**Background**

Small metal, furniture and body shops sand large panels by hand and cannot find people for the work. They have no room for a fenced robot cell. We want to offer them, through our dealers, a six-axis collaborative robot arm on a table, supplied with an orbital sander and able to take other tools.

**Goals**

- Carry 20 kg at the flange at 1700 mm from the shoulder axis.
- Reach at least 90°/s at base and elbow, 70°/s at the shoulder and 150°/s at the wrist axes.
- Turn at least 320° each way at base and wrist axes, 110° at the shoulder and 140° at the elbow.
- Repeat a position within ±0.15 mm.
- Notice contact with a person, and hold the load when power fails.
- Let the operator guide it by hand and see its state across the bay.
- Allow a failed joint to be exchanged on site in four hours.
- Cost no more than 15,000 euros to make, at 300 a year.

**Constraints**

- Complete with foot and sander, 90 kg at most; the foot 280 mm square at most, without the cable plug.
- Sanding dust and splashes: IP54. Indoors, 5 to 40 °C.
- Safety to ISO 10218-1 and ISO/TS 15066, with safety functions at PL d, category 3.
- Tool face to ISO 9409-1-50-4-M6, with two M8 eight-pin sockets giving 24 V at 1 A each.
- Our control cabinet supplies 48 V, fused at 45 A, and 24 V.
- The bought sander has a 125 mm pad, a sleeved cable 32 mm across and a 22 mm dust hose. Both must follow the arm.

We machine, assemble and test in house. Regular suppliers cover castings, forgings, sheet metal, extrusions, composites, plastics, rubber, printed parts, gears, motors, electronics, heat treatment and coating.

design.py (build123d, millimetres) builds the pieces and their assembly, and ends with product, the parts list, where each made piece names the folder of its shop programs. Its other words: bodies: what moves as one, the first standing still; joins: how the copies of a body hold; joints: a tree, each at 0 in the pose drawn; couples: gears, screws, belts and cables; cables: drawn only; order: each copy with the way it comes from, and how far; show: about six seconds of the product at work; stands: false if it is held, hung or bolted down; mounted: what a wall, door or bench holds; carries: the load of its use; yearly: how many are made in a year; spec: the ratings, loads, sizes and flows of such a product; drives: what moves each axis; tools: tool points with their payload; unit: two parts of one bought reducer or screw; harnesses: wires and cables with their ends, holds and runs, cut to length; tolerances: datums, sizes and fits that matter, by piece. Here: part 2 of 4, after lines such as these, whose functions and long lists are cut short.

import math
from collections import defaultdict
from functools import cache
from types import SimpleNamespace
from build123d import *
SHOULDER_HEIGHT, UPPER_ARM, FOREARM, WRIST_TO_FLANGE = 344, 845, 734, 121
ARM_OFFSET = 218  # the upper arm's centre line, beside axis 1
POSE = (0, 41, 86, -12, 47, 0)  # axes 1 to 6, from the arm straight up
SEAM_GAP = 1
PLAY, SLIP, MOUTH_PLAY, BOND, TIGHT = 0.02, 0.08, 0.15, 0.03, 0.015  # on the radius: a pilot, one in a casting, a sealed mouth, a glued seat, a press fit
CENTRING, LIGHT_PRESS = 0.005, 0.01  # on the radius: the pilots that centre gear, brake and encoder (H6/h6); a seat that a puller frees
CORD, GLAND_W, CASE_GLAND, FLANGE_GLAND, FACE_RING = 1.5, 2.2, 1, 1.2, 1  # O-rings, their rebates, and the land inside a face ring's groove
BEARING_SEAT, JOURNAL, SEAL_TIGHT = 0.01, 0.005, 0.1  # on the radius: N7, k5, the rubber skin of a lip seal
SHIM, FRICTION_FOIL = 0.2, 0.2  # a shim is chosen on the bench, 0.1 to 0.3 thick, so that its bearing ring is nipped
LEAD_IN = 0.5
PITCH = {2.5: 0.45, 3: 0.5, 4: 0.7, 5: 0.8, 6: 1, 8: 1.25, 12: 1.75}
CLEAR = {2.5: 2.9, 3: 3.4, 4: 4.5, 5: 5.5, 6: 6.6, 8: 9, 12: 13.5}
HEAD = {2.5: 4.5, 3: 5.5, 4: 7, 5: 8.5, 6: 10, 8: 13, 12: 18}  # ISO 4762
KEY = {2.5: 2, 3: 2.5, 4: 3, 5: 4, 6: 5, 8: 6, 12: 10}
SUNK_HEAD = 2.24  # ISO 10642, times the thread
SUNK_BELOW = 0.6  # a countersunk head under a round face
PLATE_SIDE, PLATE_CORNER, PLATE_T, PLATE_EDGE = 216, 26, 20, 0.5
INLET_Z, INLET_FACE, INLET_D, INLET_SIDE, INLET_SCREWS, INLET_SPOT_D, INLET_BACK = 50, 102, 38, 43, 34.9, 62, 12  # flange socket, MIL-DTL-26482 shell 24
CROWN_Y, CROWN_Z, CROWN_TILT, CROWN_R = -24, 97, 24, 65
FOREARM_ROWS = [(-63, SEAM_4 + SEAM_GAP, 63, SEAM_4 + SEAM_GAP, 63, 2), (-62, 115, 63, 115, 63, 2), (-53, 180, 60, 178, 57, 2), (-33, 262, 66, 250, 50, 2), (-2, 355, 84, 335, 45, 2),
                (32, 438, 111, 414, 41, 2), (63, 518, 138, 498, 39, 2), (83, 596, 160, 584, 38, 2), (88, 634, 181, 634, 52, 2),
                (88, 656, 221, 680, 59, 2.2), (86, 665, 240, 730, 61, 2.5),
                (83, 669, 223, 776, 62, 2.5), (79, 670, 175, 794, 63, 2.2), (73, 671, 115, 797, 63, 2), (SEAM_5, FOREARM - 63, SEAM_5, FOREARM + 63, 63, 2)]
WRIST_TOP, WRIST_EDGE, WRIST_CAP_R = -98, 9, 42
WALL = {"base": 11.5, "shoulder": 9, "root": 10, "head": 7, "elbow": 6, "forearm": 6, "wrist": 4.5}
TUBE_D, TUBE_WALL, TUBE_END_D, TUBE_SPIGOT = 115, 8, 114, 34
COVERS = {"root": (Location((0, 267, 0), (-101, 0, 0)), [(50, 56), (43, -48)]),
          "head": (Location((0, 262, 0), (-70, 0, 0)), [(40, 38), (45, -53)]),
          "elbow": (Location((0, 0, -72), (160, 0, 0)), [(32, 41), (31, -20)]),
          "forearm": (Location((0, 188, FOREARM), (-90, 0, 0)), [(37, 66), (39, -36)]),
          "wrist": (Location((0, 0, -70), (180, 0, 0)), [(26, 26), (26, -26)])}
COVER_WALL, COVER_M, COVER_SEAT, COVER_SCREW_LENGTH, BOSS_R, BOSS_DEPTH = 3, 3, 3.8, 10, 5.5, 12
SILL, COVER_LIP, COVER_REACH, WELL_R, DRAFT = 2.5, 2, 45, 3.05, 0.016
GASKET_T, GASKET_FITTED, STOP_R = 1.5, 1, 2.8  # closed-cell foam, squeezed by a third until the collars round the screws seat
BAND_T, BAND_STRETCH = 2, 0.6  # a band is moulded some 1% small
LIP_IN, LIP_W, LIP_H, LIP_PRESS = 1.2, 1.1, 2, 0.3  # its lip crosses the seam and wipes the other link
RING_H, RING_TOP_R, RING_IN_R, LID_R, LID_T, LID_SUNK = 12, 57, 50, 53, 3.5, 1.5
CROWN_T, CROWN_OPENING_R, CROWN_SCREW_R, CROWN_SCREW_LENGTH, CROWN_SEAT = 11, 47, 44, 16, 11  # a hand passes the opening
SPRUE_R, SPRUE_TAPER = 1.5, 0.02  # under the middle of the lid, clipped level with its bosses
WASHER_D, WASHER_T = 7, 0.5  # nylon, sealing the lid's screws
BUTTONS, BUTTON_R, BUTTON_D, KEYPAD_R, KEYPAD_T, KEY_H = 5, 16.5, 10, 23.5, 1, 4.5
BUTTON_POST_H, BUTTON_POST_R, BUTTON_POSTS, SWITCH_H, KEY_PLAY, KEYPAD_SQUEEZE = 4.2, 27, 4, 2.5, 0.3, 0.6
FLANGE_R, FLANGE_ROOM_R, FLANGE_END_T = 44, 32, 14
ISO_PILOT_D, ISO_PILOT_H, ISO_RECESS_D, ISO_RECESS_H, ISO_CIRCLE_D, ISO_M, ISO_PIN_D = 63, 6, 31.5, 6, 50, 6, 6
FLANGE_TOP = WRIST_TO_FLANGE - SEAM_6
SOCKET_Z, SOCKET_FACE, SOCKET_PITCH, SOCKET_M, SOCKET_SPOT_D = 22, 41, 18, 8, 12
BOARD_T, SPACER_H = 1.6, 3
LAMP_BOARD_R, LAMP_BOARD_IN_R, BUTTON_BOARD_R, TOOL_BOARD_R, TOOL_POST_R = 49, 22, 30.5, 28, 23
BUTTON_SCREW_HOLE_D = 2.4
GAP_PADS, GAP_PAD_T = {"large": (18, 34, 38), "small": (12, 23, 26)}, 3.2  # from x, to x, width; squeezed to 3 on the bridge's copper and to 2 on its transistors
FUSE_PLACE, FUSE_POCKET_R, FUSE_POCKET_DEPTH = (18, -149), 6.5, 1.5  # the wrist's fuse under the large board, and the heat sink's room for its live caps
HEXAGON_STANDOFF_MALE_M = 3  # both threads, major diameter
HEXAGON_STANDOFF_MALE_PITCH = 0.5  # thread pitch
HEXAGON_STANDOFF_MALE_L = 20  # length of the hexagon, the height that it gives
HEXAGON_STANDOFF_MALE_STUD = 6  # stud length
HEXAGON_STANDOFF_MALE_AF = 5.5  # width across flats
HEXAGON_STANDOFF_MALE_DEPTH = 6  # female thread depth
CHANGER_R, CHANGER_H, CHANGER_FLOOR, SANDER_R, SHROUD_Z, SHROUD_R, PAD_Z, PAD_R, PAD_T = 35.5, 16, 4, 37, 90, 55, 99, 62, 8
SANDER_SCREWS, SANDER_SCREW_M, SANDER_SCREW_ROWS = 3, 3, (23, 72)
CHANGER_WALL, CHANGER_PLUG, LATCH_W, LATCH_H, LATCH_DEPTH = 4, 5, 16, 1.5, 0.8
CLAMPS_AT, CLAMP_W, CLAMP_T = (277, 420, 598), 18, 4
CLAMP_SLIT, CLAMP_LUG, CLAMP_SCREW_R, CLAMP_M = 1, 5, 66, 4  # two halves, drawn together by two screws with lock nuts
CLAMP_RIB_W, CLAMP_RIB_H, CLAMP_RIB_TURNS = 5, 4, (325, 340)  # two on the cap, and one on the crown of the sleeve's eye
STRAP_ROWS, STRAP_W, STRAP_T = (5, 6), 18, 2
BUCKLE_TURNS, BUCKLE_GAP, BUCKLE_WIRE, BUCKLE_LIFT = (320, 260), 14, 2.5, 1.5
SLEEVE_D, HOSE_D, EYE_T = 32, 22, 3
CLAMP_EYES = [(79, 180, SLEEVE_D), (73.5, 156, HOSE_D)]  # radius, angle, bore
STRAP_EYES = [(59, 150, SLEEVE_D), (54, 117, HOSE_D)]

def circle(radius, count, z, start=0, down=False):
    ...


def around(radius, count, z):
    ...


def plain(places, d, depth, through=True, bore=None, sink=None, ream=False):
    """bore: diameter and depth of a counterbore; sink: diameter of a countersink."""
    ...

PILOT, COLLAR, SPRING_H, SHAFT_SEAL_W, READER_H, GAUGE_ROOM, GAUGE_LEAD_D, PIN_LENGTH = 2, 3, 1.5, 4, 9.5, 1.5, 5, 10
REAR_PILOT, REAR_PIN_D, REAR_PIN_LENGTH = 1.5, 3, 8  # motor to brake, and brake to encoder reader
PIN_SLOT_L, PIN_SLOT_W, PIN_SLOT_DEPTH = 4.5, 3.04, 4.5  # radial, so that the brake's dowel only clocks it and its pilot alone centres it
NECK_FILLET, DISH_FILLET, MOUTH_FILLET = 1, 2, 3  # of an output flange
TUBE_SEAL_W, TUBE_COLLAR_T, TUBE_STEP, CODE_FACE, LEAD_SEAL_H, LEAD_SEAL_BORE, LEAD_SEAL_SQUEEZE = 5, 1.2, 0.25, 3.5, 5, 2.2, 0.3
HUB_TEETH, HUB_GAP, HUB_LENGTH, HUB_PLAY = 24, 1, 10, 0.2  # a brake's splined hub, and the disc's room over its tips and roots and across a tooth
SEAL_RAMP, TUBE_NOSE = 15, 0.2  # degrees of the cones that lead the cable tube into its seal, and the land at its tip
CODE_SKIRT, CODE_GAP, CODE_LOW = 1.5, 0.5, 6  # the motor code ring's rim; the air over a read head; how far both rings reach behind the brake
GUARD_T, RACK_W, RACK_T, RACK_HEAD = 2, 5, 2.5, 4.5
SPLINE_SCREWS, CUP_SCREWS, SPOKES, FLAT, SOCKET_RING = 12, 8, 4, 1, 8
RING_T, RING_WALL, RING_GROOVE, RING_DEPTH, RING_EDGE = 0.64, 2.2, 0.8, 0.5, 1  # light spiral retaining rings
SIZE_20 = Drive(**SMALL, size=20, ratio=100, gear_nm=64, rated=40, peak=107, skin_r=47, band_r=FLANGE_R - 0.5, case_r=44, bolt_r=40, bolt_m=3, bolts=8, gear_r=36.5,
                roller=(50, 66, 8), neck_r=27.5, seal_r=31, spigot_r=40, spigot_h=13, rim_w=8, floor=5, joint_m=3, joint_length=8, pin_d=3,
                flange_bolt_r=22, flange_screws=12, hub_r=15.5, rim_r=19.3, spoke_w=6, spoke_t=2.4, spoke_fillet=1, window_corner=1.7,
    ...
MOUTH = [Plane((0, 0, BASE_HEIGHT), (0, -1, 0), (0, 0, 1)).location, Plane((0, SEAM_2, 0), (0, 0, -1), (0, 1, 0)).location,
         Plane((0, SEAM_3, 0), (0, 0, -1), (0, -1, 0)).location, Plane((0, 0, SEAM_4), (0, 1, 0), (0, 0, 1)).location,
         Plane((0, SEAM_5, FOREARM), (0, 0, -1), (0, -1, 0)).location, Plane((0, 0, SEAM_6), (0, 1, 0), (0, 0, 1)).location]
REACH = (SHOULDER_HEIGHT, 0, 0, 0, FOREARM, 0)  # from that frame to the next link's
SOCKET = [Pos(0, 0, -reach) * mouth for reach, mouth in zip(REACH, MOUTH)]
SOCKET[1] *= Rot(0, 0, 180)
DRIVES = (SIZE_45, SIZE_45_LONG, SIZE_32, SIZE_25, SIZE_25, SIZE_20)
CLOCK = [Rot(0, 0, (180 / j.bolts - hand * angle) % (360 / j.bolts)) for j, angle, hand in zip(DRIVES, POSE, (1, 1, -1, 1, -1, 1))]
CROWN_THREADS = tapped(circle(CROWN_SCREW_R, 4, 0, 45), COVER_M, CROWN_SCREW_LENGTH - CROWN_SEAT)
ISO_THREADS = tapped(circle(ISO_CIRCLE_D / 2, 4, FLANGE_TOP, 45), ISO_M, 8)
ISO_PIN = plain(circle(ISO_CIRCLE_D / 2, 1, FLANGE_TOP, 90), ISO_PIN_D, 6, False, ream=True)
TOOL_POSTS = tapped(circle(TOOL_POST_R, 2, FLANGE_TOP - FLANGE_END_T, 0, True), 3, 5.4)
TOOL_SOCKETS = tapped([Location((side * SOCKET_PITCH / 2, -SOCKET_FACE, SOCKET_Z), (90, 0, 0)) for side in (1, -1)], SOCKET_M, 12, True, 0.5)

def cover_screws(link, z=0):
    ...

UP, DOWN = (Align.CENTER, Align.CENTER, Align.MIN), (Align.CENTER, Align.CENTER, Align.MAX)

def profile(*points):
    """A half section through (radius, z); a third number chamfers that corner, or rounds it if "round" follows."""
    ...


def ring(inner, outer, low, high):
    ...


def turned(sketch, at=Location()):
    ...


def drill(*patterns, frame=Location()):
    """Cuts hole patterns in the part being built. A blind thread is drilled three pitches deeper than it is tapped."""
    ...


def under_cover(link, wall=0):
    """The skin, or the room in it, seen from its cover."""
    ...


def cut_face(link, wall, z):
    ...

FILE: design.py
def make_tool_flange():
    j, shoulder, floor = SIZE_20, FLANGE_TOP - ISO_PILOT_H, FLANGE_TOP - FLANGE_END_T
    with BuildPart() as flange:
        revolve(profile((0, floor), (FLANGE_ROOM_R, floor), (FLANGE_ROOM_R, j.rim_top, LEAD_IN), (j.spigot_r, j.rim_top), (j.spigot_r, SEAM_GAP, LEAD_IN),
                        (j.band_r, SEAM_GAP, 0.3), (j.band_r, j.rim_top), (FLANGE_R, j.rim_top), (FLANGE_R, shoulder, 2),
                        (ISO_PILOT_D / 2, shoulder), (ISO_PILOT_D / 2, FLANGE_TOP, LEAD_IN),
                        (ISO_RECESS_D / 2, FLANGE_TOP, LEAD_IN), (ISO_RECESS_D / 2, FLANGE_TOP - ISO_RECESS_H), (0, FLANGE_TOP - ISO_RECESS_H)), Axis.Z)
        with Locations(TOOL_SOCKETS.places):
            Cylinder(SOCKET_SPOT_D / 2, 5, align=UP, mode=Mode.SUBTRACT)
        drill(j.joint_holes, j.link_pin, frame=CLOCK[5])
        drill(ISO_THREADS, ISO_PIN, TOOL_POSTS, TOOL_SOCKETS)
    return flange.part


# ---- Covers, seals and lights ----
BUTTON_CEILING = COVERS["wrist"][0].position.Z - WRIST_TOP - COVER_WALL


def screw_well(seat, radius=WELL_R):
    """The drafted well and hole of a cover screw whose head bears at the height seat."""
    shank = CLEAR[COVER_M] / 2
    return turned(profile((0, 0), (shank + DRAFT * (seat - COVER_SEAT), 0), (shank, seat), (radius, seat), (radius + DRAFT * COVER_REACH, COVER_REACH), (0, COVER_REACH)), Rot(0, 0, 90))


def cover_dome(link):
    """A cover before it is hollowed."""
    with BuildPart() as dome:
        add(under_cover(link))
        split(bisect_by=Plane.XY.offset(COVER_LIP))
        extrude(dome.faces().filter_by(Plane.XY).sort_by(Axis.Z)[0], COVER_LIP - GASKET_FITTED, dir=(0, 0, -1))
        with Locations([at * Rot(0, 0, 90) for at in cover_screws(link)]):
            Cone(STOP_R - 0.1, STOP_R, GASKET_FITTED, align=UP)
        add([at * screw_well(COVER_SEAT) for at in cover_screws(link)], mode=Mode.SUBTRACT)
        if link == "wrist":
            with BuildSketch(Plane.XY.offset(COVER_SEAT)):  # its wells are open to the side
                with PolarLocations(cover_screws(link)[0].position.length + WELL_R, 4, 45):
                    SlotCenterToCenter(2 * WELL_R, 2 * WELL_R + 0.2)
            extrude(amount=COVER_REACH, taper=-1.1, mode=Mode.SUBTRACT)
            drill(plain(circle(BUTTON_R, BUTTONS, BUTTON_CEILING + COVER_WALL, 90), BUTTON_D + 0.6, COVER_WALL))
    return dome.part


def cover_room(link):
    """The hollow of a cover, less its bosses."""
    with BuildPart() as room:
        add(under_cover(link, COVER_WALL))
        split(bisect_by=Plane.XY)
        with Locations([at * Rot(0, 0, 90) for at in cover_screws(link, -1)]):
            Cone(BOSS_R - 0.5, BOSS_R - 0.5 + DRAFT * COVER_REACH, COVER_REACH, align=UP, mode=Mode.SUBTRACT)
        if link == "wrist":
            with Locations(circle(BUTTON_POST_R, BUTTON_POSTS, BUTTON_CEILING - BUTTON_POST_H)):
                Cone(2.5, 2.7, BUTTON_POST_H + 1, align=UP, mode=Mode.SUBTRACT)
                Cylinder(0.85, BUTTON_POST_H + 1.9, align=UP)
    return room.part


def make_cover(link):
    with BuildPart() as cover:
        add(cover_dome(link))
        add(cover_room(link), mode=Mode.SUBTRACT)
    return cover.part


def make_button_cap():
    return make_cover("wrist")


def make_keypad():
    with BuildPart() as pad:
        Cylinder(KEYPAD_R, KEYPAD_T, align=DOWN)
        with PolarLocations(BUTTON_R, BUTTONS, 90):
            Cone(BUTTON_D / 2, BUTTON_D / 2 - 0.15, KEY_H, align=UP)
        fillet(pad.edges().group_by(Axis.Z)[-1], 1)
        foot = -BUTTON_POST_H - KEYPAD_SQUEEZE  # the board presses this rim, and so the pad against the cap
        revolve(profile((KEYPAD_R - 1.4, -KEYPAD_T), (KEYPAD_R, -KEYPAD_T), (KEYPAD_R - 0.2, foot), (KEYPAD_R - 1.2, foot)), Axis.Z)
        with Locations(circle(BUTTON_R, BUTTONS, -KEYPAD_T, 90)):
            Cylinder(2, BUTTON_POST_H - KEYPAD_T - SWITCH_H - KEY_PLAY, align=DOWN)
    return pad.part


def make_gasket(link):
    outer, inner = Pos(0, 0, GASKET_T - COVER_LIP) * cut_face(link, 0, COVER_LIP), cut_face(link, WALL[link], -SILL)
    with BuildPart() as window:
        extrude(inner, SILL + GASKET_T, dir=(0, 0, 1))
        with Locations(cover_screws(link)):
            Cylinder(BOSS_R + 0.5, GASKET_T, align=UP, mode=Mode.SUBTRACT)
    with BuildPart() as gasket:
        extrude(outer, GASKET_T, dir=(0, 0, -1))
        add(window.part, mode=Mode.SUBTRACT)
        drill(plain(cover_screws(link, GASKET_T), 2 * STOP_R, GASKET_T))
    return gasket.part


def make_crown_gasket():
    with BuildPart() as gasket:
        revolve(ring(CROWN_R - 8, CROWN_R - 0.5, 0, GASKET_T), Axis.Z)
    return gasket.part


def make_light_ring():
    rebate = RING_H - LID_SUNK
    with BuildPart() as lens:
        revolve(profile((RING_IN_R, GASKET_FITTED), (CROWN_R, GASKET_FITTED), (CROWN_R, 4.5), (RING_TOP_R + 4, RING_H - 2.5), (RING_TOP_R, RING_H),
                        (LID_R + 0.3, RING_H, 0.3), (LID_R + 0.3, rebate), (RING_IN_R, rebate)), Axis.Z)
    return lens.part


def make_shoulder_lid():
    low = RING_H - LID_SUNK
    boss_h = low - SPACER_H - BOARD_T
    with BuildPart() as lid:
        revolve(ring(0, LID_R, low, low + LID_T), Axis.Z)
        fillet(lid.edges().filter_by(GeomType.CIRCLE).sort_by(Axis.Z)[-1], 1.8)
        with Locations(circle(CROWN_SCREW_R, 4, low, 45)):
            Cone(4.4, 5.6, boss_h, align=DOWN)
        with Locations((0, 0, low)):
            Cone(SPRUE_R - SPRUE_TAPER * boss_h, SPRUE_R, boss_h, align=DOWN)
        add([at * screw_well(CROWN_SEAT - WASHER_T, WASHER_D / 2 + 0.15) for at in CROWN_THREADS.places], mode=Mode.SUBTRACT)
    return lid.part


def make_seam_band(j):
    bore, outer = j.band_r - BAND_STRETCH, j.band_r + BAND_T
    tip = max(outer - LIP_IN, j.case_r + 2 * MOUTH_PLAY + LEAD_IN)
    with BuildPart() as band:
        revolve(profile((bore, j.rim_top), (outer, j.rim_top), (outer, LIP_H), (bore + LIP_W, LIP_H), (tip + LIP_W, -LIP_PRESS), (tip, -LIP_PRESS), (bore, LIP_H)), Axis.Z)
    return band.part


# ---- Made pieces of a drive cartridge ----
def make_bearing_housing(j):
    with BuildPart() as case:
        revolve(profile((j.seal_r, 0, LEAD_IN), (j.case_r, 0, 0.3), (j.case_r, j.case_low + GLAND_W, 0.2), (j.case_r - CASE_GLAND, j.case_low + GLAND_W),
                        (j.case_r - CASE_GLAND, j.case_low), (j.race_out, j.case_low, LEAD_IN), (j.race_out, SHIM - j.lip),
                        (j.seal_r - 1, SHIM - j.lip), (j.seal_r - 1, 1 - j.lip), (j.seal_r, 1 - j.lip)), Axis.Z)
        drill(j.case_bolts, j.case_keepers)
    return case.part


def make_outer_shim(j):
    with BuildPart() as shim:
        revolve(ring(j.seal_r - 1, j.race_out - 0.1, 0, SHIM), Axis.Z)
    return shim.part


def make_inner_shim(j):
    with BuildPart() as shim:
        revolve(ring(j.race_in + 0.1, j.neck_r - 0.2, 0, SHIM), Axis.Z)
    return shim.part


def make_gear_housing(j):
    body, spigot, room, end = j.gear_r - SLIP, j.race_out - CENTRING, j.pitch_r + 1.5, j.spline_top - 3
    with BuildPart() as case:
        revolve(profile((j.seal_r - 1, j.race_low), (spigot, j.race_low, 0.3), (spigot, j.case_low), (j.case_r, j.case_low, 0.3), (j.case_r, j.seat, LEAD_IN),
                        (body, j.seat), (body, end, LEAD_IN), (j.spline_r + CENTRING, end, 0.3), (j.spline_r + CENTRING, j.spline_top), (room, j.spline_top, LEAD_IN),
                        (room, j.hub_face - 1), (j.seal_r - 1, j.hub_face - 1)), Axis.Z)
        drill(j.gear_bolts, j.gear_keepers, j.gear_threads, j.gear_pin)
    return case.part


def notches(angles, inner, width, z):
    with BuildSketch(Plane.XY.offset(z)) as sketch:
        with Locations([Rot(0, 0, angle) * Pos(inner + 1.5 * width, 0) for angle in angles]):
            SlotOverall(3 * width, width)
    return sketch.sketch


def flange_blank(j):
    spigot, pilot, gland, room = j.spigot_r - 2 * PLAY, j.race_in - PLAY, j.tube_r + FLANGE_GLAND, j.tube_r + 0.2
    with BuildPart() as blank:
        revolve(profile((j.tube_bore, j.floor, MOUTH_FILLET, "round"), (j.dish_r, j.floor, DISH_FILLET, "round"), (j.dish_r, j.rim_top, 0.3),
                        (spigot, j.rim_top, LEAD_IN), (spigot, SEAM_GAP, 0.3), (j.neck_r, SEAM_GAP, NECK_FILLET, "round"),
                        (j.neck_r, SHIM - j.lip, LEAD_IN), (pilot, SHIM - j.lip), (pilot, j.sensor_top, 0.3), (gland, j.sensor_top, 0.3),
                        (gland, j.sensor_top + GLAND_W), (room, j.sensor_top + GLAND_W), (room, j.tube_top + 0.3), (j.tube_bore, j.tube_top + 0.3)), Axis.Z)
    return blank.part


def make_output_flange(j):
    """The drive's bolts and their key pass the notches in its rim. The O-ring lies inside these, and seals on the link's shoulder."""
    with BuildPart() as flange:
        add(flange_blank(j))
        extrude(notches(*j.bolt_notches, SEAM_GAP), j.spigot_h, mode=Mode.SUBTRACT)
        revolve(ring(j.dish_r + FACE_RING, j.dish_r + FACE_RING + GLAND_W, j.rim_top - FLANGE_GLAND, j.rim_top), Axis.Z, mode=Mode.SUBTRACT)
        drill(j.flange_holes, j.gauge_lead, j.flange_pin, j.drive_pins, j.joint_threads, j.post_thread)
    return flange.part


def sensor_windows(j):
    with BuildSketch() as windows:
        Circle(j.rim_r)
        Circle(j.hub_r, mode=Mode.SUBTRACT)
        with PolarLocations(j.rim_r / 2, SPOKES):
            Rectangle(j.rim_r + 2, j.spoke_w, mode=Mode.SUBTRACT)
        fillet(windows.vertices(), j.window_corner)
    return windows.sketch


def sensor_blank(j):
    bore, back, pilot = j.tube_r + BOND, j.hub_face + 1, j.boss_bore - CENTRING
    with BuildPart() as blank:
        revolve(profile((bore, j.web, 0.3), (j.rim_r + 0.3, j.web), (j.rim_r + 0.3, j.sensor_top), (j.race_in, j.sensor_top, LEAD_IN), (j.race_in, j.race_low),
                        (j.neck_r, j.race_low, 0.3), (j.neck_r, back, 0.3), (j.hub_r - 0.3, back), (j.hub_r - 0.3, j.hub_face), (pilot, j.hub_face),
                        (pilot, j.hub_face - PILOT, 0.3), (bore, j.hub_face - PILOT)), Axis.Z)
    return blank.part


def make_torque_sensor(j):
    under, (inner, outer) = j.web - j.spoke_t, j.spoke_groove
    with BuildPart() as sensor:
        add(sensor_blank(j))
        revolve(profile((inner, j.hub_face), (inner, under, j.spoke_fillet, "round"), (outer, under, j.spoke_fillet, "round"), (outer, j.hub_face)),
                Axis.Z, mode=Mode.SUBTRACT)  # thins the spokes from behind
        extrude(sensor_windows(j), j.hub_face, mode=Mode.SUBTRACT)
        drill(j.hub_threads, j.rim_threads, j.rim_pins)
    return sensor.part


def make_end_shield(j):
    lip, face, spigot, boss, end = j.spline_low + 2.5, j.spline_low - 1, j.stator_r + BOND - CENTRING, j.ball_r + 2.5, j.boss_low
    land = min(j.shaft_seal_r, j.ball_r) - 1
    with BuildPart() as shield:
        revolve(profile((j.shaft_seal_r, face, LEAD_IN), (j.pitch_r + 1.5, face), (j.pitch_r + 1.5, j.spline_low), (j.spline_r + CENTRING, j.spline_low),
                        (j.spline_r + CENTRING, lip, 0.3), (j.gear_r - 0.2, lip), (j.gear_r - 0.2, j.shield_low), (spigot, j.shield_low), (spigot, j.shield_low - PILOT, LEAD_IN),
                        (boss, j.shield_low - PILOT), (boss, end, LEAD_IN), (j.ball_r - BEARING_SEAT, end, 0.3), (j.ball_r - BEARING_SEAT, j.front_ball), (land, j.front_ball),
                        (land, face - SHAFT_SEAL_W), (j.shaft_seal_r, face - SHAFT_SEAL_W)), Axis.Z)
        for floor, low, high in j.shield_grooves:
            revolve(ring(0, floor, low, high), Axis.Z, mode=Mode.SUBTRACT)
        drill(j.shield_holes)
    return shield.part


def pin_slot(j):
    with BuildSketch(j.brake_pin.places[0]) as slot:
        SlotOverall(PIN_SLOT_L, PIN_SLOT_W)
    return slot.sketch


def make_motor_housing(j):
    bore, room, flange, pocket = j.stator_r + BOND, j.stator_r - j.stator_rim, j.shield_low - j.shield_t, j.rear_ball - j.ball_w - SPRING_H
    recess, end = j.brake_r + CENTRING, j.motor_low - REAR_PILOT
    with BuildPart() as case:
        revolve(profile((bore, j.shield_low, LEAD_IN), (j.gear_r - 0.2, j.shield_low), (j.gear_r - 0.2, flange, LEAD_IN), (j.motor_r, flange), (j.motor_r, end, 0.3),
                        (recess, end, 0.3), (recess, j.motor_low), (j.shaft_r + 1, j.motor_low), (j.shaft_r + 1, pocket), (j.ball_r, pocket), (j.ball_r, j.rear_ball, 0.3),
                        (room, j.rear_ball), (room, j.stack_low), (bore, j.stack_low)), Axis.Z)
        extrude(pin_slot(j), PIN_SLOT_DEPTH, mode=Mode.SUBTRACT)
        drill(j.motor_holes, j.motor_threads, j.motor_lead, j.sink_threads)
    return case.part


def sink_cup(j):
    bore, step, floor, opening = j.motor_r + SLIP, j.motor_low - REAR_PILOT, j.sink_low + j.sink_t, j.tube_r + 2
    with BuildPart() as cup:  # the motor's leads pass over its outer chamfer
        revolve(profile((bore, j.sink_top, LEAD_IN), (j.sink_r, j.sink_top, 1.2), (j.sink_r, j.sink_low, 1), (opening, j.sink_low), (opening, floor),
                        (j.sink_room, floor), (j.sink_room, step), (bore, step)), Axis.Z)
    return cup.part


def make_heat_sink(j):
    """A cup that carries the drive board and leads the bridge's heat round encoder and brake, touching neither. It sits on the motor housing with thermal paste."""
    with BuildPart() as sink:
        add(sink_cup(j))
        with Locations(j.board_threads.places):
            Cylinder(j.post_m + 0.5, SPACER_H, align=DOWN)
        extrude(notches(*j.lead_notches, j.sink_low), j.window_top - j.sink_low, mode=Mode.SUBTRACT)
        for at in j.fuse_pockets:
            with Locations(at):
                Cylinder(FUSE_POCKET_R, FUSE_POCKET_DEPTH, align=DOWN, mode=Mode.SUBTRACT)
        drill(j.board_threads, j.sink_holes)
    return sink.part


def flats(radius, low, high):
    """What two opposite flats take from a round seat."""
    with BuildPart() as cut:
        with Locations(circle(radius - FLAT, 2, low, 90)):
            Box(radius, 2 * radius, high - low, align=(Align.MIN, Align.CENTER, Align.MIN))
    return cut.part


def flatted_bore(radius, low, high):
    with BuildPart() as bore:
        revolve(ring(0, radius, low, high), Axis.Z)
        add(flats(radius + 0.05, low, high), mode=Mode.SUBTRACT)
    return bore.part


def make_rotor_shaft(j):
    r, drum, cam, hub, seat = j.shaft_r + JOURNAL, j.rotor_bore - BOND, j.cam_r + TIGHT, j.hub_seat + LIGHT_PRESS, j.code_seat + LIGHT_PRESS
    front, end = j.front_ball - j.ball_w, j.shaft_low
    with BuildPart() as shaft:
        revolve(profile((j.shaft_bore, j.shaft_top), (cam, j.shaft_top, LEAD_IN), (cam, j.spline_low), (r, j.spline_low, 0.3), (r, front), (r + 1.2, front),
                        (r + 1.2, j.drum_top), (drum, j.drum_top, LEAD_IN), (drum, j.stack_low - 1), (j.rotor_bore + 1.5, j.stack_low - 1),
                        (j.rotor_bore + 1.5, j.stack_low - 3), (r + 1.2, j.stack_low - 3), (r + 1.2, j.rear_ball), (r, j.rear_ball), (r, j.motor_low + LEAD_IN),
                        (hub, j.motor_low), (hub, j.code_top, 0.3), (seat, j.code_top), (seat, end, 0.3), (j.shaft_bore, end)), Axis.Z)
        for floor, low, high in j.shaft_grooves + j.hub_grooves:
            revolve(ring(floor, r + 1, low, high), Axis.Z, mode=Mode.SUBTRACT)
        add(flats(cam, j.spline_low, j.shaft_top), mode=Mode.SUBTRACT)  # drive the wave generator
        add(flats(hub, end, j.motor_low - HUB_GAP), mode=Mode.SUBTRACT)  # drive the brake's hub, which stops on their ends
    return shaft.part


def ramp(rise):
    return rise / math.tan(math.radians(SEAL_RAMP))


def tube_shaft(j):
    """The ground outline of a cable tube, from its nose to its collar. It enters the seal against the lip, so it rises only by cones."""
    nose, seat, step = j.tube_bore + TUBE_NOSE, j.tube_r - TUBE_STEP + LIGHT_PRESS, j.brake_low - CODE_FACE
    return [(nose, j.tube_low), (seat, j.tube_low + ramp(seat - nose)), (seat, step - ramp(j.tube_r - seat)), (j.tube_r, step), (j.tube_r, j.web)]


def make_cable_tube(j):
    """Also the output encoder's shaft: its collar stops on the torque sensor, and the code ring on its second cone."""
    collar = j.web + TUBE_COLLAR_T
    with BuildPart() as tube:
        revolve(profile((j.tube_bore, j.tube_low), *tube_shaft(j), (j.tube_collar_r, j.web), (j.tube_collar_r, collar), (j.tube_r, collar),
                        (j.tube_r, j.tube_top, 0.3), (j.tube_bore, j.tube_top)), Axis.Z)
    return tube.part


def make_cable_guard(j):
    """A sleeve that stands still in the drive board's opening, with the rack that holds the bus on the joint's axis, clear of the turning tube."""
    sleeve, rack = j.tube_r + 0.8, -j.bundle_r - RACK_T / 2
    with BuildPart() as guard:
        with BuildSketch():
            with Locations(((rack - j.post_r) / 2, 0)):
                Rectangle(j.post_r + rack, RACK_W)
            with Locations((-j.post_r, 0)):
                Circle(j.post_m + 0.6)
                Circle(CLEAR[j.post_m] / 2, mode=Mode.SUBTRACT)
        extrude(amount=GUARD_T)
        low = j.board_z - BOARD_T - j.tube_low + 0.5
        revolve(profile((j.tube_bore, low), (sleeve, low, 0.3), (sleeve, 0), (sleeve + 0.8, 0), (sleeve + 0.8, GUARD_T), (j.tube_bore, GUARD_T, 1, "round")), Axis.Z)
        with BuildSketch(Pos(rack, 0)):
            Rectangle(RACK_T, RACK_W)
        extrude(amount=j.tie_h + RACK_HEAD)
        with Locations((rack - RACK_T / 2, 0, j.tie_h + RACK_HEAD)):
            Box(RACK_T, RACK_W, 1.5, align=DOWN)  # keeps the tie on
        fillet(guard.edges().filter_by(Axis.Y).filter_by_position(Axis.X, -j.bundle_r - 0.1, 0), 1)
    return guard.part


# ---- Boards ----
def board(radius, opening, holes, hole_d):
    with BuildPart() as laminate:
        revolve(ring(opening, radius, 0, BOARD_T), Axis.Z)
        drill(plain(holes, hole_d, BOARD_T))
    return laminate.part


def make_drive_board(j):
    return board(j.board_r, j.tube_r + 1, circle(j.post_r, 3, BOARD_T, 60), j.post_m + 0.2)


def make_lamp_board():
    return board(LAMP_BOARD_R, LAMP_BOARD_IN_R, circle(CROWN_SCREW_R, 4, BOARD_T, 45), COVER_M + 0.2)


def make_button_board():
    return board(BUTTON_BOARD_R, 0, circle(BUTTON_POST_R, BUTTON_POSTS, BOARD_T), BUTTON_SCREW_HOLE_D)


def make_tool_board():
    return board(TOOL_BOARD_R, 0, circle(TOOL_POST_R, 2, BOARD_T), TOOL_POSTS.d + 0.2)


# ---- Bought parts of a drive cartridge ----
def make_circular_spline(j):
    with BuildPart() as spline:
        revolve(profile((j.pitch_r + 0.15, j.spline_low), (j.spline_r, j.spline_low, LEAD_IN), (j.spline_r, j.spline_top, LEAD_IN), (j.pitch_r + 0.15, j.spline_top)), Axis.Z)
        drill(j.spline_holes)
    return spline.part


def make_flexspline(j):
    r, top = j.pitch_r - 0.15, j.cup_face
    with BuildPart() as cup:
        revolve(profile((j.boss_bore, top, 0.3), (j.boss_r, top), (j.boss_r, top - 0.5), (r - 0.4, top - 0.5, 3), (r - 0.4, j.spline_top + 1), (r, j.spline_top), (r, j.spline_low),
                        (r - 1.1, j.spline_low), (r - 1.1, top - 1.2, 2.6), (j.boss_r, top - 1.2), (j.boss_r, top - j.boss_t), (j.boss_bore, top - j.boss_t)), Axis.Z)
        drill(j.cup_holes)
    return cup.part


def make_friction_foil(j):
    with BuildPart() as foil:
        revolve(ring(j.boss_bore + 0.1, j.hub_r - 0.3, j.cup_face, j.hub_face), Axis.Z)
        drill(plain(j.cup_holes.places, j.gear_m + 0.3, j.boss_t + 1))
    return foil.part


def make_wave_generator(j):
    ball, track, middle = 0.14 * j.pitch_r, 0.82 * j.pitch_r, j.spline_low + j.spline_w / 2
    with BuildPart() as cam:
        revolve(ring(0, j.pitch_r - 1.35, j.spline_low, j.spline_top), Axis.Z)
        revolve(ring(track - 0.4 * ball, track + 0.4 * ball, middle, j.spline_top), Axis.Z, mode=Mode.SUBTRACT)
        with Locations(circle(track, 23, middle)):
            Sphere(ball / 2)
        bore, top = j.tube_seal_r, j.tube_seal_z + TUBE_SEAL_W  # its hub reaches over the circlip and seats the seal on the cable tube
        revolve(profile((bore - 0.5, j.spline_top), (bore + 1.8, j.spline_top), (bore + 1.8, top), (bore, top, LEAD_IN), (bore, j.tube_seal_z), (bore - 0.5, j.tube_seal_z)), Axis.Z)
        add(flatted_bore(j.cam_r, j.spline_low, j.spline_top), mode=Mode.SUBTRACT)
    return cam.part


def make_roller_outer_ring(j):
    r, v, middle = (j.race_in + j.race_out) / 2 + 0.2, j.race_w / 4, j.race_low + j.race_w / 2
    with BuildPart() as race:
        revolve(profile((r, j.race_low), (j.race_out, j.race_low, LEAD_IN), (j.race_out, -j.lip, LEAD_IN), (r, -j.lip), (r, middle + v), (r + v, middle), (r, middle - v)), Axis.Z)
    return race.part


def make_roller_inner_ring(j):
    r, v, middle = (j.race_in + j.race_out) / 2 - 0.2, j.race_w / 4 + 0.3, j.race_low + j.race_w / 2
    with BuildPart() as race:
        revolve(profile((r, j.race_low), (r, middle - v), (r + v, middle), (r, middle + v), (r, -j.lip), (j.race_in, -j.lip, LEAD_IN), (j.race_in, j.race_low, LEAD_IN)), Axis.Z)
    return race.part


def make_ball_outer_ring(bore, outside, width):
    r = (bore + outside) / 4 + 0.05
    with BuildPart() as race:
        revolve(profile((r, 0.3), (r + 0.5, 0), (outside / 2, 0, 0.3), (outside / 2, width, 0.3), (r + 0.5, width), (r, width - 0.3),
                        (r, width / 2 + 1), (r + 1, width / 2), (r, width / 2 - 1)), Axis.Z)
    return race.part


def make_ball_inner_ring(bore, outside, width):
    r = (bore + outside) / 4
    with BuildPart() as race:
        revolve(profile((bore / 2, 0, 0.3), (r - 0.8, 0), (r, 0.5), (r, width / 2 - 1), (r + 1, width / 2), (r, width / 2 + 1), (r, width - 0.5),
                        (r - 0.8, width), (bore / 2, width, 0.3)), Axis.Z)
    return race.part


def lip_seal(shaft, bore, width):
    with BuildPart() as seal:
        revolve(profile((bore + SEAL_TIGHT, 0, 0.3), (bore + SEAL_TIGHT, width), (shaft + 0.7, width), (shaft - 0.1, 1), (shaft + 0.8, 0.5), (shaft + 1.5, width - 1),
                        (bore - 1, width - 1), (bore - 1, 0)), Axis.Z)
    return seal.part


def make_output_seal(j):
    return lip_seal(j.neck_r, j.seal_r, j.lip - 1)

def make_shaft_seal(j):
    return lip_seal(j.shaft_r, j.shaft_seal_r, SHAFT_SEAL_W)


def make_tube_seal(j):
    return lip_seal(j.tube_r, j.tube_seal_r, TUBE_SEAL_W)


def make_lead_seal():
    outer, brim = GAUGE_LEAD_D / 2 + LEAD_SEAL_SQUEEZE, GAUGE_LEAD_D / 2 + 0.5
    with BuildPart() as seal:
        revolve(profile((LEAD_SEAL_BORE / 2, 0.8), (brim, 0.8), (brim, 0), (outer, 0), (outer, -LEAD_SEAL_H, LEAD_IN), (LEAD_SEAL_BORE / 2, -LEAD_SEAL_H)), Axis.Z)
    return seal.part


def make_wave_spring(j):
    strip, rise = 0.3, SPRING_H - 0.1
    inner, outer = (Edge.make_spline([Vector(r, 0, rise * math.sin(k * math.pi / 8) ** 2).rotate(Axis.Z, k * 360 / 32) for k in range(32)], periodic=True)
                    for r in (j.ball_r - 0.3 * j.ball_w - 0.3, j.ball_r - 0.3))
    with BuildPart() as spring:
        add(Solid.extrude(Face.make_surface_from_curves(inner, outer), (0, 0, strip)))
    return spring.part


def make_stator(j):
    inner, outer, top, low = j.gap_r + 1, j.stator_r - j.stator_rim - 1, j.stack_top + j.winding, j.stack_low - j.winding
    with BuildPart() as stator:
        revolve(profile((j.gap_r, j.stack_low), (inner, j.stack_low), (inner, low, 1), (outer, low, 1), (outer, j.stack_low), (j.stator_r, j.stack_low, 0.3),
                        (j.stator_r, j.stack_top), (outer, j.stack_top), (outer, top, 1), (inner, top, 1), (inner, j.stack_top), (j.gap_r, j.stack_top)), Axis.Z)
        with Locations(circle(j.gap_r, j.slots, j.stack_low)):
            Box(1.6, 1.2, j.stack, align=UP, mode=Mode.SUBTRACT)  # slot mouths
    return stator.part


def make_rotor(j):
    outer = j.gap_r - 0.6
    with BuildPart() as rotor:
        revolve(profile((j.rotor_bore, j.stack_low - 1, 0.3), (outer, j.stack_low - 1), (outer, j.stack_top + 1), (j.rotor_bore, j.stack_top + 1)), Axis.Z)
        with Locations(circle(outer, j.poles, j.stack_low - 1)):
            Box(outer - j.rotor_bore, 0.5, j.stack + 2, align=UP, mode=Mode.SUBTRACT)  # between the magnets
    return rotor.part


def make_brake_body(j):
    bore, room, back, pilot = j.tooth_tip + 0.5, j.brake_bolt_r - j.small_m, REAR_PILOT - j.brake_h, j.ring_r + CODE_GAP - CENTRING
    with BuildPart() as brake:  # counter plate, room for the disc, armature, magnet with the reader's pilot
        revolve(profile((bore, 0), (j.brake_r, 0, 0.3), (j.brake_r, -2), (j.brake_r - 1, -2), (j.brake_r - 1, -5), (j.brake_r, -5), (j.brake_r, back, LEAD_IN),
                        (pilot, back), (pilot, -j.brake_h, 0.3), (bore, -j.brake_h), (bore, -5), (room, -5), (room, -2), (bore, -2)), Axis.Z)
        heads = plain([at * Pos(0, 0, REAR_PILOT) for at in j.brake_holes.places], j.brake_holes.bore[0], REAR_PILOT)
        drill(heads, j.brake_holes, j.brake_threads, j.brake_pin, j.magnet_pin, frame=Pos(0, 0, -j.motor_low))
    return brake.part


def hub_spline(j, z, play=0):
    with BuildSketch(Plane.XY.offset(z)) as spline:
        with PolarLocations(j.tooth_root, HUB_TEETH):
            Rectangle(2 * (j.tooth_h + play), round(math.pi * j.tooth_root / HUB_TEETH, 1) + play)
        Circle(j.tooth_root + play)
    return spline.sketch


def make_brake_hub(j):
    with BuildPart() as hub:
        extrude(hub_spline(j, -HUB_GAP), -HUB_LENGTH)
        add(flatted_bore(j.hub_seat, -HUB_GAP - HUB_LENGTH, -HUB_GAP), mode=Mode.SUBTRACT)
    return hub.part


def make_brake_disc(j):
    low, high = -4.9, -2.1
    with BuildPart() as disc:  # a splined steel plate, lined on both faces, that floats on the hub
        revolve(ring(0, j.brake_bolt_r - j.small_m - 0.5, low, high), Axis.Z)
        extrude(hub_spline(j, low, HUB_PLAY), high - low, mode=Mode.SUBTRACT)
    return disc.part


def make_motor_code_ring(j):
    inner = j.ring_r - CODE_SKIRT
    with BuildPart() as code:  # its track lies round the rim, and faces the reader's wall
        revolve(profile((j.code_seat, -0.5, 0.3), (j.ring_r, -0.5), (j.ring_r, -CODE_LOW), (inner, -CODE_LOW), (inner, -3), (j.code_seat, -3)), Axis.Z)
    return code.part


def make_output_code_ring(j):
    bore, hub, shoulder = j.tube_r - TUBE_STEP, j.steady[0] / 2 + JOURNAL, j.steady[2] - READER_H
    track, rim = j.steady[1] / 2 + 1, j.ring_r - CODE_SKIRT - CODE_GAP
    with BuildPart() as code:  # its hub carries the steady bearing; the raised track lies outside this, and faces the reader's floor
        revolve(profile((j.tube_r, -CODE_FACE), (rim, -CODE_FACE), (rim, -CODE_LOW), (track, -CODE_LOW), (track, shoulder + 0.5), (hub + 0.8, shoulder + 0.5),
                        (hub + 0.8, shoulder), (hub, shoulder), (hub, -READER_H, 0.3), (bore, -READER_H), (bore, -CODE_FACE - ramp(TUBE_STEP))), Axis.Z)
    return code.part


def make_encoder_reader(j):
    bore, wall, floor = j.steady[1] / 2 + CENTRING, j.ring_r + CODE_GAP, -CODE_LOW - CODE_GAP
    with BuildPart() as reader:
        revolve(profile((wall, REAR_PILOT, 0.3), (j.reader_r, REAR_PILOT), (j.reader_r, -READER_H, LEAD_IN), (bore, -READER_H), (bore, floor, 0.3), (wall, floor)), Axis.Z)
        drill(j.reader_holes, j.reader_pin, frame=Pos(0, 0, -j.brake_low))
    return reader.part


def make_gauge_bridge(j):
    with BuildPart() as foil:
        with BuildSketch(Plane.XY.offset(j.web)):
            Circle(j.hub_r - 0.1)
            Circle(j.hub_r - 3.5, mode=Mode.SUBTRACT)
            with PolarLocations((j.hub_r + j.rim_r) / 2 - 1, SPOKES):
                Rectangle(j.rim_r - j.hub_r + 1, j.spoke_w - 2)
        extrude(amount=0.5)
    return foil.part


def make_gap_pad(j):
    near, far, width = GAP_PADS[j.family]
    with BuildPart() as pad:
        with Locations(((near + far) / 2, 0)):
            Box(far - near, width, GAP_PAD_T, align=DOWN)
    return pad.part


# ---- Standard parts and sockets ----
def key_socket(m, top):
    with BuildSketch(Plane.XY.offset(top)) as sketch:
        RegularPolygon(KEY[m] / 2, 6, major_radius=False)
    return sketch.sketch


def make_cap_screw(m, length):
    with BuildPart() as screw:  # ISO 4762
        revolve(profile((0, -length), (m / 2, -length), (m / 2, 0), (HEAD[m] / 2, 0), (HEAD[m] / 2, m, m / 10), (0, m)), Axis.Z)
        extrude(key_socket(m, m), -m / 2, mode=Mode.SUBTRACT)
    return screw.part


def make_sunk_screw(m, length):
    head = SUNK_HEAD * m / 2
    with BuildPart() as screw:  # ISO 10642
        revolve(profile((0, -length), (m / 2, -length), (m / 2, m / 2 - head), (head, 0), (0, 0)), Axis.Z)
        extrude(key_socket(m, 0), -0.4 * m, mode=Mode.SUBTRACT)
    return screw.part


def make_tapping_screw():
    with BuildPart() as screw:
        revolve(profile((0, -6.5), (0.2, -6.5), (1.1, -4.7), (1.1, 0), (2.1, 0), (2.1, 1.8, 0.7), (0, 1.8)), Axis.Z)
    return screw.part


def make_o_ring(bore):
    with BuildPart() as seal:
        Torus((bore + CORD) / 2, CORD / 2)
    return seal.part


def make_circlip(clip):
    inner, across = clip.groove / 2, (clip.gap + clip.lug_w) / 2
    with BuildPart() as circlip:
        with BuildSketch() as flat:
            with Locations((0, 0.2 * clip.back)):
                Circle(inner + 0.8 * clip.back)
            with Locations((-across, -0.6 * inner), (across, -0.6 * inner)):
                Rectangle(clip.lug_w, inner + clip.lug, align=(Align.CENTER, Align.MAX))
            Circle(inner + clip.lug, mode=Mode.INTERSECT)
            Circle(inner, mode=Mode.SUBTRACT)
            Rectangle(clip.gap, inner + 2 * clip.lug, align=(Align.CENTER, Align.MAX), mode=Mode.SUBTRACT)
            fillet(flat.vertices(), 0.15 * clip.back)
            down = math.sqrt((inner + clip.lug - clip.hole) ** 2 - across**2)
            with Locations((-across, -down), (across, -down)):
                Circle(clip.hole / 2, mode=Mode.SUBTRACT)
        extrude(amount=clip.t)
    return circlip.part


def spiral_ring(inner):
    with BuildPart() as clip:
        revolve(ring(inner, inner + RING_WALL, 0, RING_T), Axis.Z, 350)
    return clip.part


def make_shaft_ring(j):
    return spiral_ring(j.shaft_r - RING_DEPTH)


def make_hub_ring(j):
    return spiral_ring(j.hub_seat - RING_DEPTH)


def make_bore_ring(j):
    return spiral_ring(j.ball_r + RING_DEPTH - RING_WALL)


def make_sealing_washer():
    with BuildPart() as washer:
        revolve(ring(COVER_M / 2 + 0.1, WASHER_D / 2, 0, WASHER_T), Axis.Z)
    return washer.part


def make_dowel(d, length):
    with BuildPart() as pin:
        revolve(profile((0, 0), (d / 2, 0, 0.3), (d / 2, length, 0.3), (0, length)), Axis.Z)
    return pin.part


def make_spacer(m, height):
    with BuildPart() as spacer:
        revolve(ring(m / 2 + 0.1, m, 0, height), Axis.Z)
    return spacer.part


def make_hexagon_standoff_male_standoff():
    up, down = (Align.CENTER, Align.CENTER, Align.MIN), (Align.CENTER, Align.CENTER, Align.MAX)
    with BuildPart() as standoff:
        Cylinder(0.59 * HEXAGON_STANDOFF_MALE_AF, HEXAGON_STANDOFF_MALE_L, align=up)
        chamfer(standoff.edges().filter_by(GeomType.CIRCLE), 0.08 * HEXAGON_STANDOFF_MALE_AF)  # turned ends, which cut the hexagon's corners
        with BuildSketch():
            RegularPolygon(HEXAGON_STANDOFF_MALE_AF / 2, 6, major_radius=False, rotation=30)
        extrude(amount=HEXAGON_STANDOFF_MALE_L, mode=Mode.INTERSECT)
        with Locations((0, 0, HEXAGON_STANDOFF_MALE_L)):
            Cylinder(HEXAGON_STANDOFF_MALE_M / 2, HEXAGON_STANDOFF_MALE_DEPTH, align=down, mode=Mode.SUBTRACT)  # female thread, at its major diameter
        Cylinder(HEXAGON_STANDOFF_MALE_M / 2 - 0.65 * HEXAGON_STANDOFF_MALE_PITCH, 1.5 * HEXAGON_STANDOFF_MALE_PITCH, align=down)  # undercut
        with Locations((0, 0, -1.5 * HEXAGON_STANDOFF_MALE_PITCH)):
            Cylinder(HEXAGON_STANDOFF_MALE_M / 2, HEXAGON_STANDOFF_MALE_STUD - 1.5 * HEXAGON_STANDOFF_MALE_PITCH, align=down)  # stud
        chamfer(standoff.edges().group_by(Axis.Z)[0], 0.6 * HEXAGON_STANDOFF_MALE_PITCH)
    return standoff.part


def make_base_socket():
    with BuildPart() as socket:
        with BuildSketch():
            RectangleRounded(INLET_SIDE, INLET_SIDE, 2.5)
        extrude(amount=3)
        revolve(ring(0, INLET_D / 2 - 0.2, -INLET_BACK, 20), Axis.Z)
        revolve(ring(0, INLET_D / 2 - 2, 8, 20), Axis.Z, mode=Mode.SUBTRACT)
        with Locations(circle(13, 16, 8), circle(8.5, 10, 8), circle(4, 5, 8)):
            Cylinder(0.8, 9, align=UP)
        drill(plain(circle(INLET_SCREWS / math.sqrt(2), 4, 3, 45), CLEAR[3], 3))
    return socket.part


def make_tool_socket():
    with BuildPart() as socket:
        revolve(profile((0, -TOOL_SOCKETS.depth), (SOCKET_M / 2, -TOOL_SOCKETS.depth), (SOCKET_M / 2, 0), (5.5, 0), (5.5, 3), (4.7, 3), (4.7, 8, 0.3),
                        (3.6, 8), (3.6, 3), (2.8, 3), (2.8, 7), (0, 7)), Axis.Z)
        with Locations(circle(1.8, 7, 7), (0, 0, 7)):
            Cylinder(0.35, 3, align=DOWN, mode=Mode.SUBTRACT)
    return socket.part


# ---- Sander and hose holders ----
DUST_PORT = Rot(0, 0, -15) * Location((SANDER_R - 6, 0, SHROUD_Z - 9), (0, 100, 0))
SLEEVE_PORT = Rot(0, 0, 25) * Location((SANDER_R - 8, 0, 50), (0, 110, 0))
PORT_LENGTH = 26
LATCHES = circle(CHANGER_R - CHANGER_WALL, 2, CHANGER_H - CHANGER_PLUG / 2, 90)


def make_quick_changer():
    with BuildPart() as changer:
        revolve(profile((0, -3), (ISO_RECESS_D / 2 - PLAY, -3, LEAD_IN), (ISO_RECESS_D / 2 - PLAY, 0), (CHANGER_R, 0, 1), (CHANGER_R, CHANGER_H, LEAD_IN),
                        (CHANGER_R - CHANGER_WALL, CHANGER_H, LEAD_IN), (CHANGER_R - CHANGER_WALL, CHANGER_FLOOR), (0, CHANGER_FLOOR)), Axis.Z)
        with Locations((0, -CHANGER_R, CHANGER_H / 2)):
            Box(LATCH_W, 7, 9)  # release button
        with Locations(LATCHES):
            Box(2 * LATCH_DEPTH, LATCH_W, LATCH_H)
        drill(plain(circle(ISO_CIRCLE_D / 2, 4, CHANGER_FLOOR, 45), CLEAR[ISO_M], CHANGER_FLOOR),
              plain(circle(ISO_CIRCLE_D / 2, 1, CHANGER_FLOOR, 90), ISO_PIN_D + 0.05, CHANGER_FLOOR))
    return changer.part


def make_sander():
    plug, tip = CHANGER_R - CHANGER_WALL - PLAY, CHANGER_H - CHANGER_PLUG
    with BuildPart() as sander:
        revolve(profile((0, tip), (plug, tip, LEAD_IN), (plug, CHANGER_H), (CHANGER_R, CHANGER_H, LEAD_IN), (CHANGER_R, 29), (CHANGER_R - 2, 29),
                        (CHANGER_R - 2, 32), (SANDER_R, 32, 1.5), (SANDER_R, SHROUD_Z - 3), (SHROUD_R, SHROUD_Z, 2), (SHROUD_R, PAD_Z - 1), (8.05, PAD_Z - 1),
                        (8.05, SHROUD_Z - 10), (0, SHROUD_Z - 10)), Axis.Z)
        with Locations(LATCHES):
            Box(2 * LATCH_DEPTH + 0.1, 2 * LATCH_W, LATCH_H + 0.04, mode=Mode.SUBTRACT)
        heads = [Rot(0, 0, 30) * at for r, z in zip((CHANGER_R, SANDER_R), SANDER_SCREW_ROWS) for at in around(r, SANDER_SCREWS, z)]
        drill(plain(heads, HEAD[SANDER_SCREW_M] + 1, SANDER_SCREW_M + 0.5, False))
        add([at * Pos(0, 0, -SANDER_SCREW_M - 0.5) * make_cap_screw(SANDER_SCREW_M, 5) for at in heads])
        with Locations(DUST_PORT):
            Cylinder(HOSE_D / 2 + 1, PORT_LENGTH, align=UP)
        with Locations(SLEEVE_PORT):
            Cylinder(SLEEVE_D / 2 - 2, PORT_LENGTH, align=UP)
    return sander.part


def make_sanding_pad():
    with BuildPart() as pad:
        revolve(profile((0, SHROUD_Z - 9.9), (8, SHROUD_Z - 9.9), (8, PAD_Z), (SHROUD_R - 3, PAD_Z), (PAD_R, PAD_Z + PAD_T - 1), (PAD_R, PAD_Z + PAD_T), (0, PAD_Z + PAD_T)), Axis.Z)
    return pad.part


def eyes(places):
    with BuildSketch() as sketch:
        for mode, rim in ((Mode.ADD, EYE_T + 0.5), (Mode.SUBTRACT, 0.5)):
            for radius, angle, bore in places:
                with Locations(circle(radius, 1, 0, angle)):
                    Circle(bore / 2 + rim, mode=mode)
    return sketch.sketch


def clamp_holes(side):
    return plain([Location((side * CLAMP_LUG, y, 0), (0, 90 * side, 0)) for y in (CLAMP_SCREW_R, -CLAMP_SCREW_R)], CLEAR[CLAMP_M], CLAMP_LUG)


def clamp_moulding(side):
    """One half of a clamp round the tube. The upper half, side -1, has the eyes for the sleeve and the dust hose."""
    half, lean = CLAMP_W / 2, 0.1
    rings = [(0, 0, TUBE_D / 2 + 0.02, CLAMP_T), *((radius, angle, bore / 2 + 0.5, EYE_T) for radius, angle, bore in CLAMP_EYES)]
    eye_r, eye_turn, _ = CLAMP_EYES[0]
    ribs = [(eye_r + SLEEVE_D / 2 + EYE_T, eye_turn), *((TUBE_D / 2 + CLAMP_T - 0.5, turn) for turn in CLAMP_RIB_TURNS)]
    with BuildPart() as clamp:
        with BuildSketch():
            with PolarLocations(CLAMP_SCREW_R - 2, 2, 90):
                RectangleRounded(15, 2 * CLAMP_LUG, 1.5)
            with Locations([circle(radius, 1, 0, angle)[0] for radius, angle in ribs]):
                RectangleRounded(2 * CLAMP_RIB_H, CLAMP_RIB_W, 0.8)
        extrude(amount=half, taper=0.6)
        for radius, angle, bore, wall in rings:
            with Locations(circle(radius, 1, 0, angle)):
                Cone(bore + wall, bore + wall - lean, half, align=UP)
        for radius, angle, bore, wall in rings:
            with Locations(circle(radius, 1, 0, angle)):
                Cone(bore, bore + lean, half, align=UP, mode=Mode.SUBTRACT)
        split(bisect_by=Plane((side * CLAMP_SLIT / 2, 0, 0), z_dir=(side * half, 0, -lean)))
        mirror(about=Plane.XY)
    return clamp.part


def make_hose_clamp(side):
    with BuildPart() as clamp:
        add(clamp_moulding(side))
        drill(clamp_holes(side))
    return clamp.part


def make_lock_nut(m):
    with BuildPart() as nut:  # ISO 10511
        with BuildSketch():
            RegularPolygon(HEAD[m] / 2, 6, major_radius=False)
        extrude(amount=0.8 * m)
        Cylinder(HEAD[m] / 2 - 0.1, 1.25 * m, align=UP)
        Hole(m / 2)
    return nut.part


def row_frame(row):
    y0, z0, y1, z1 = row[:4]
    return Location((0, (y0 + y1) / 2, (z0 + z1) / 2), (math.degrees(math.atan2(z1 - z0, y1 - y0)), 0, 0))


def strap_axes(row):
    y0, z0, y1, z1, half, _ = FOREARM_ROWS[row]
    return half, math.hypot(y1 - y0, z1 - z0) / 2


def buckle_frame(row):
    """On the outside of a strap: z outward, x across the strap."""
    (a, b), turn = (half + STRAP_T for half in strap_axes(row)), math.radians(BUCKLE_TURNS[STRAP_ROWS.index(row)])
    return Plane((a * math.cos(turn), b * math.sin(turn)), (0, 0, 1), (b * math.cos(turn), a * math.sin(turn))).location


def make_strap_buckle():
    with BuildPart() as buckle:
        with BuildSketch(Plane.XY.offset(BUCKLE_LIFT)):
            RectangleRounded(STRAP_W + 2 * BUCKLE_WIRE, BUCKLE_GAP + 2 * BUCKLE_WIRE, BUCKLE_WIRE + 1)
            RectangleRounded(STRAP_W, BUCKLE_GAP, 1, mode=Mode.SUBTRACT)
        extrude(amount=BUCKLE_WIRE)
        fillet(buckle.edges().filter_by(Plane.XY), 0.4 * BUCKLE_WIRE)
    return buckle.part


def make_forearm_strap(row):
    half, other = strap_axes(row)
    with BuildPart() as strap:
        with BuildSketch():
            Ellipse(half + STRAP_T, other + STRAP_T)
            add(eyes(STRAP_EYES))
            Ellipse(half + 0.1, other + 0.3, mode=Mode.SUBTRACT)
        extrude(amount=STRAP_W / 2, both=True)
        with BuildSketch(buckle_frame(row) * Pos(0, 0, -STRAP_T / 2)):  # its ends turn back through the buckle
            RectangleRounded(STRAP_W - 0.1, BUCKLE_GAP, 1)
        extrude(amount=STRAP_T / 2 + BUCKLE_LIFT + BUCKLE_WIRE)
    return strap.part


AXES = ("base", "shoulder", "elbow", "forearm roll", "wrist bend", "tool roll")
LINKS = ("foot", "link 1", "link 2", "link 3", "link 4", "link 5", "link 6")
ABOUT = ((0, 0, 1), (0, 1, 0), (0, 1, 0), (0, 0, 1), (0, 1, 0), (0, 0, 1))
BEFORE, AFTER = [], []  # the frames on the two sides of each joint
for number in range(6):
    BEFORE.append((AFTER[-1] if AFTER else Pos(0, 0, PLATE_T)) * Pos(0, 0, UPPER_ARM * (AXES[number] == "elbow")))
    AFTER.append(BEFORE[-1] * Pos(0, 0, REACH[number]) * Rot(*(POSE[number] * part for part in ABOUT[number])))
FIXED = [frame * mouth for frame, mouth in zip(BEFORE, MOUTH)]
OUTPUT = [frame * socket * clock for frame, socket, clock in zip(AFTER, SOCKET, CLOCK)]
HAND = AFTER[5] * SOCKET[5]
FRAME = {"base": BEFORE[0], "shoulder": AFTER[0], "root": AFTER[1], "head": BEFORE[2], "elbow": AFTER[2], "forearm": AFTER[3], "wrist": AFTER[4]}
TOOL = HAND * Pos(0, 0, FLANGE_TOP)
ARM_LINE = FRAME["root"] * Pos(0, ARM_OFFSET, 0)
FLIP = Rot(180, 0, 0)
BOARDS = [fixed * Pos(0, 0, j.board_z - BOARD_T) * FLIP for fixed, j in zip(FIXED, DRIVES)]  # on the side of the plugs
HOUSINGS = {"base": "Base", "shoulder": "Shoulder housing", "root": "Upper arm root", "head": "Upper arm head", "elbow": "Elbow housing", "forearm": "Forearm", "wrist": "Wrist housing"}
BLUE, CHARCOAL, LIGHT_GREY = "#454b5f", "#34353a", "#c9cac8"
ALUMINIUM, STEEL, SHIM_STEEL = "aluminium 6061-T6", "alloy steel 42CrMo4", "stainless spring steel 301"

PIECES, PLACES, BODIES, JOINS, NAMED, LUG_POSTS = {}, defaultdict(list), {link: [] for link in LINKS}, [], [{} for _ in AXES], {}


def point(frame, x=0, y=0, z=0):
    return [round(value, 3) for value in (frame * Pos(x, y, z)).position]


def way(frame, x=0, y=0, z=1):
    return [round(value, 6) for value in ((frame * Pos(x, y, z)).position - frame.position).normalized()]


def made(name, material, finish, **more):
    PIECES[name] = {"folder": name.lower().replace(" ", "_"), "material": material, "finish": finish, **more}
    return name


def bought(name, sold_as, material=None, finish=None, grams=None, **more):
    PIECES[name] = {"bought": sold_as, **({"material": material, "finish": finish, "grams": grams} if material else {}), **more}
    return name


def thread(male, m, pitch, at, length):
    return {"male": male, "d": m, "pitch": pitch, "from": point(at), "to": point(at, z=-length)}


def place(piece, body, *places):
    """Sets copies of a piece on a body, and gives their names."""
    names = [f"{piece}-{len(PLACES[piece]) + k + 1}" for k in range(len(places))]
    PLACES[piece] += places
    BODIES.setdefault(body, []).extend(names)
    return names


class Steps(list):
    """An order of assembly, which places each copy as it puts it. Every screw that goes into metal is precoated to lock and seal its thread;
    those of the drives are of class 12.9."""

    def bring(self, names, frame, side=1, travel=60):
        self.append({"put": names, "from": way(frame, z=side), "travel": travel} if any("put" in step for step in self) else {"put": names})

    def put(self, piece, body, at, side=1, travel=60, join=None):
        names = place(piece, body, at)
        self.bring(names, at, side, travel)
        if join:
            JOINS.append([names[0], *join])
        return names[0]

    def several(self, piece, body, frame, places, lift=0, travel=20):
        names = place(piece, body, *(frame * at * Pos(0, 0, lift) for at in places))
        self.bring(names, frame * places[0], 1, travel)
        return names

    def screws(self, m, length, body, frame, places, lift=0):
        return self.several(bought(f"Screw M{m}x{length}", f"ISO4762 M{m}x{length}"), body, frame, places, lift, length + 10)

    def sunk_screws(self, m, length, body, frame, places, below=SUNK_BELOW):
        for at in places:
            self.put(bought(f"Countersunk screw M{m}x{length}", f"ISO10642 M{m}x{length}"), body, frame * at * Pos(0, 0, -below), 1, length + 4)

    def dowels(self, holes, body, frame, seat):
        size = f"{holes.d}x{2 * holes.depth:g}"
        pins = self.several(bought(f"Dowel {size}", f"ISO2338 {size}"), body, frame, holes.places, -holes.depth)
        JOINS.extend([pin, seat, "press"] for pin in pins)

    def group(self, name, steps, frame, side=1, travel=60):
        self.append({"group": name, "steps": steps})
        self.bring(["@" + name], frame, side, travel)


def gear_unit(k):
    """Main bearing, torque sensor and the two splines of joint k."""
    j, fixed, output, link, turning, named, steps = DRIVES[k], FIXED[k], OUTPUT[k], LINKS[k], LINKS[k + 1], NAMED[k], Steps()
    rollers = "crossed roller bearing {} x {} x {}".format(*j.roller)
    case = steps.put(made(f"Bearing housing {j.size}", *j.metal), link, fixed)
    seal = bought(f"Output seal {j.size}", f"thin-section rotary shaft seal {2 * j.neck_r:g} x {2 * j.seal_r:g} x {j.lip - 1}", "rubber NBR", "black rubber", j.neck_r // 5)
    steps.put(seal, link, fixed * Pos(0, 0, 1 - j.lip), join=(case, "press"))
    steps.put(made(f"Outer shim {j.size}", SHIM_STEEL, "bright steel"), link, fixed * Pos(0, 0, -j.lip), -1)
    rings = place(bought(f"Main bearing outer ring {j.size}", rollers, "bearing steel", "bright steel", j.grams["race"] // 2), link, fixed)
    rings += place(bought(f"Main bearing inner ring {j.size}", rollers, "bearing steel", "bright steel", j.grams["race"] // 2), turning, output)
    steps.bring(rings, fixed, -1)
    named["sensor"] = sensor = steps.put(made(f"Torque sensor {j.size}", STEEL, "bright steel"), turning, output, -1)
    gauges = bought(f"Gauge bridge {j.size}", f"two foil shear gauge bridges 1000 ohm on a flex ring {2 * j.hub_r:g}, potted against grease, each with its own 24 bit converter, "
                    "temperature sensor, RS-485 pair and 3.3 V supply", "polyimide", "#c8822a plastic", j.size / 50)
    named["gauges"] = steps.put(gauges, turning, output, join=(sensor, "glue"))
    steps.dowels(j.rim_pins, turning, output, sensor)
    steps.put(o_ring(j.case_r - CASE_GLAND), link, fixed * Pos(0, 0, j.case_low + GLAND_W / 2), -1)
    steps.put(made(f"Gear housing {j.size}", ALUMINIUM, "aluminium"), link, fixed, -1)
    steps.screws(j.small_m, j.case_length, link, fixed, j.case_keepers.places, -j.case_keepers.bore[1])
    foil = f"diamond-coated friction shim for the cup of gear size {j.size}, friction 0.5"
    steps.put(bought(f"Friction foil {j.size}", foil, "steel", "grey steel", round((j.hub_r**2 - j.boss_bore**2) / 240, 1)), turning, output, -1)
    named["cup"] = steps.put(bought(f"Flexspline {j.size}", gear_name(j), "alloy steel", "bright steel", j.grams["cup"]), turning, output, -1)
    steps.screws(j.gear_m, j.cup_length, turning, output, j.cup_holes.places)
    steps.put(bought(f"Circular spline {j.size}", gear_name(j), "ductile iron", "grey steel", j.grams["spline"]), link, fixed, -1)
    return steps


def gear_name(j):
    return f"strain wave reducer, high-torque hollow cup component set {j.size}, {j.ratio} to 1, {j.gear_nm} N m on average, peak {j.peak} N m"


def o_ring(radius):
    return bought(f"O-ring {int(2 * radius)}", f"ORING {int(2 * radius)}x{CORD}")


def retaining_ring(seat, d):
    return bought(f"{seat.capitalize()} ring {d}", f"light spiral retaining ring for a {seat} of {d}, {RING_T} thick", "spring steel", "blackened steel", round(d / 30, 1), flexible=True)


def tie_post():
    return bought("Tie post", "male-female hexagon standoff M3 x 20 + 6, 5.5 across flats, brass", "brass", "brass", 4.45,
                  threads=[thread(True, 3, PITCH[3], Pos(0, 0, -0.75), 5.25), thread(False, 3, PITCH[3], Pos(0, 0, HEXAGON_STANDOFF_MALE_L), HEXAGON_STANDOFF_MALE_DEPTH)])
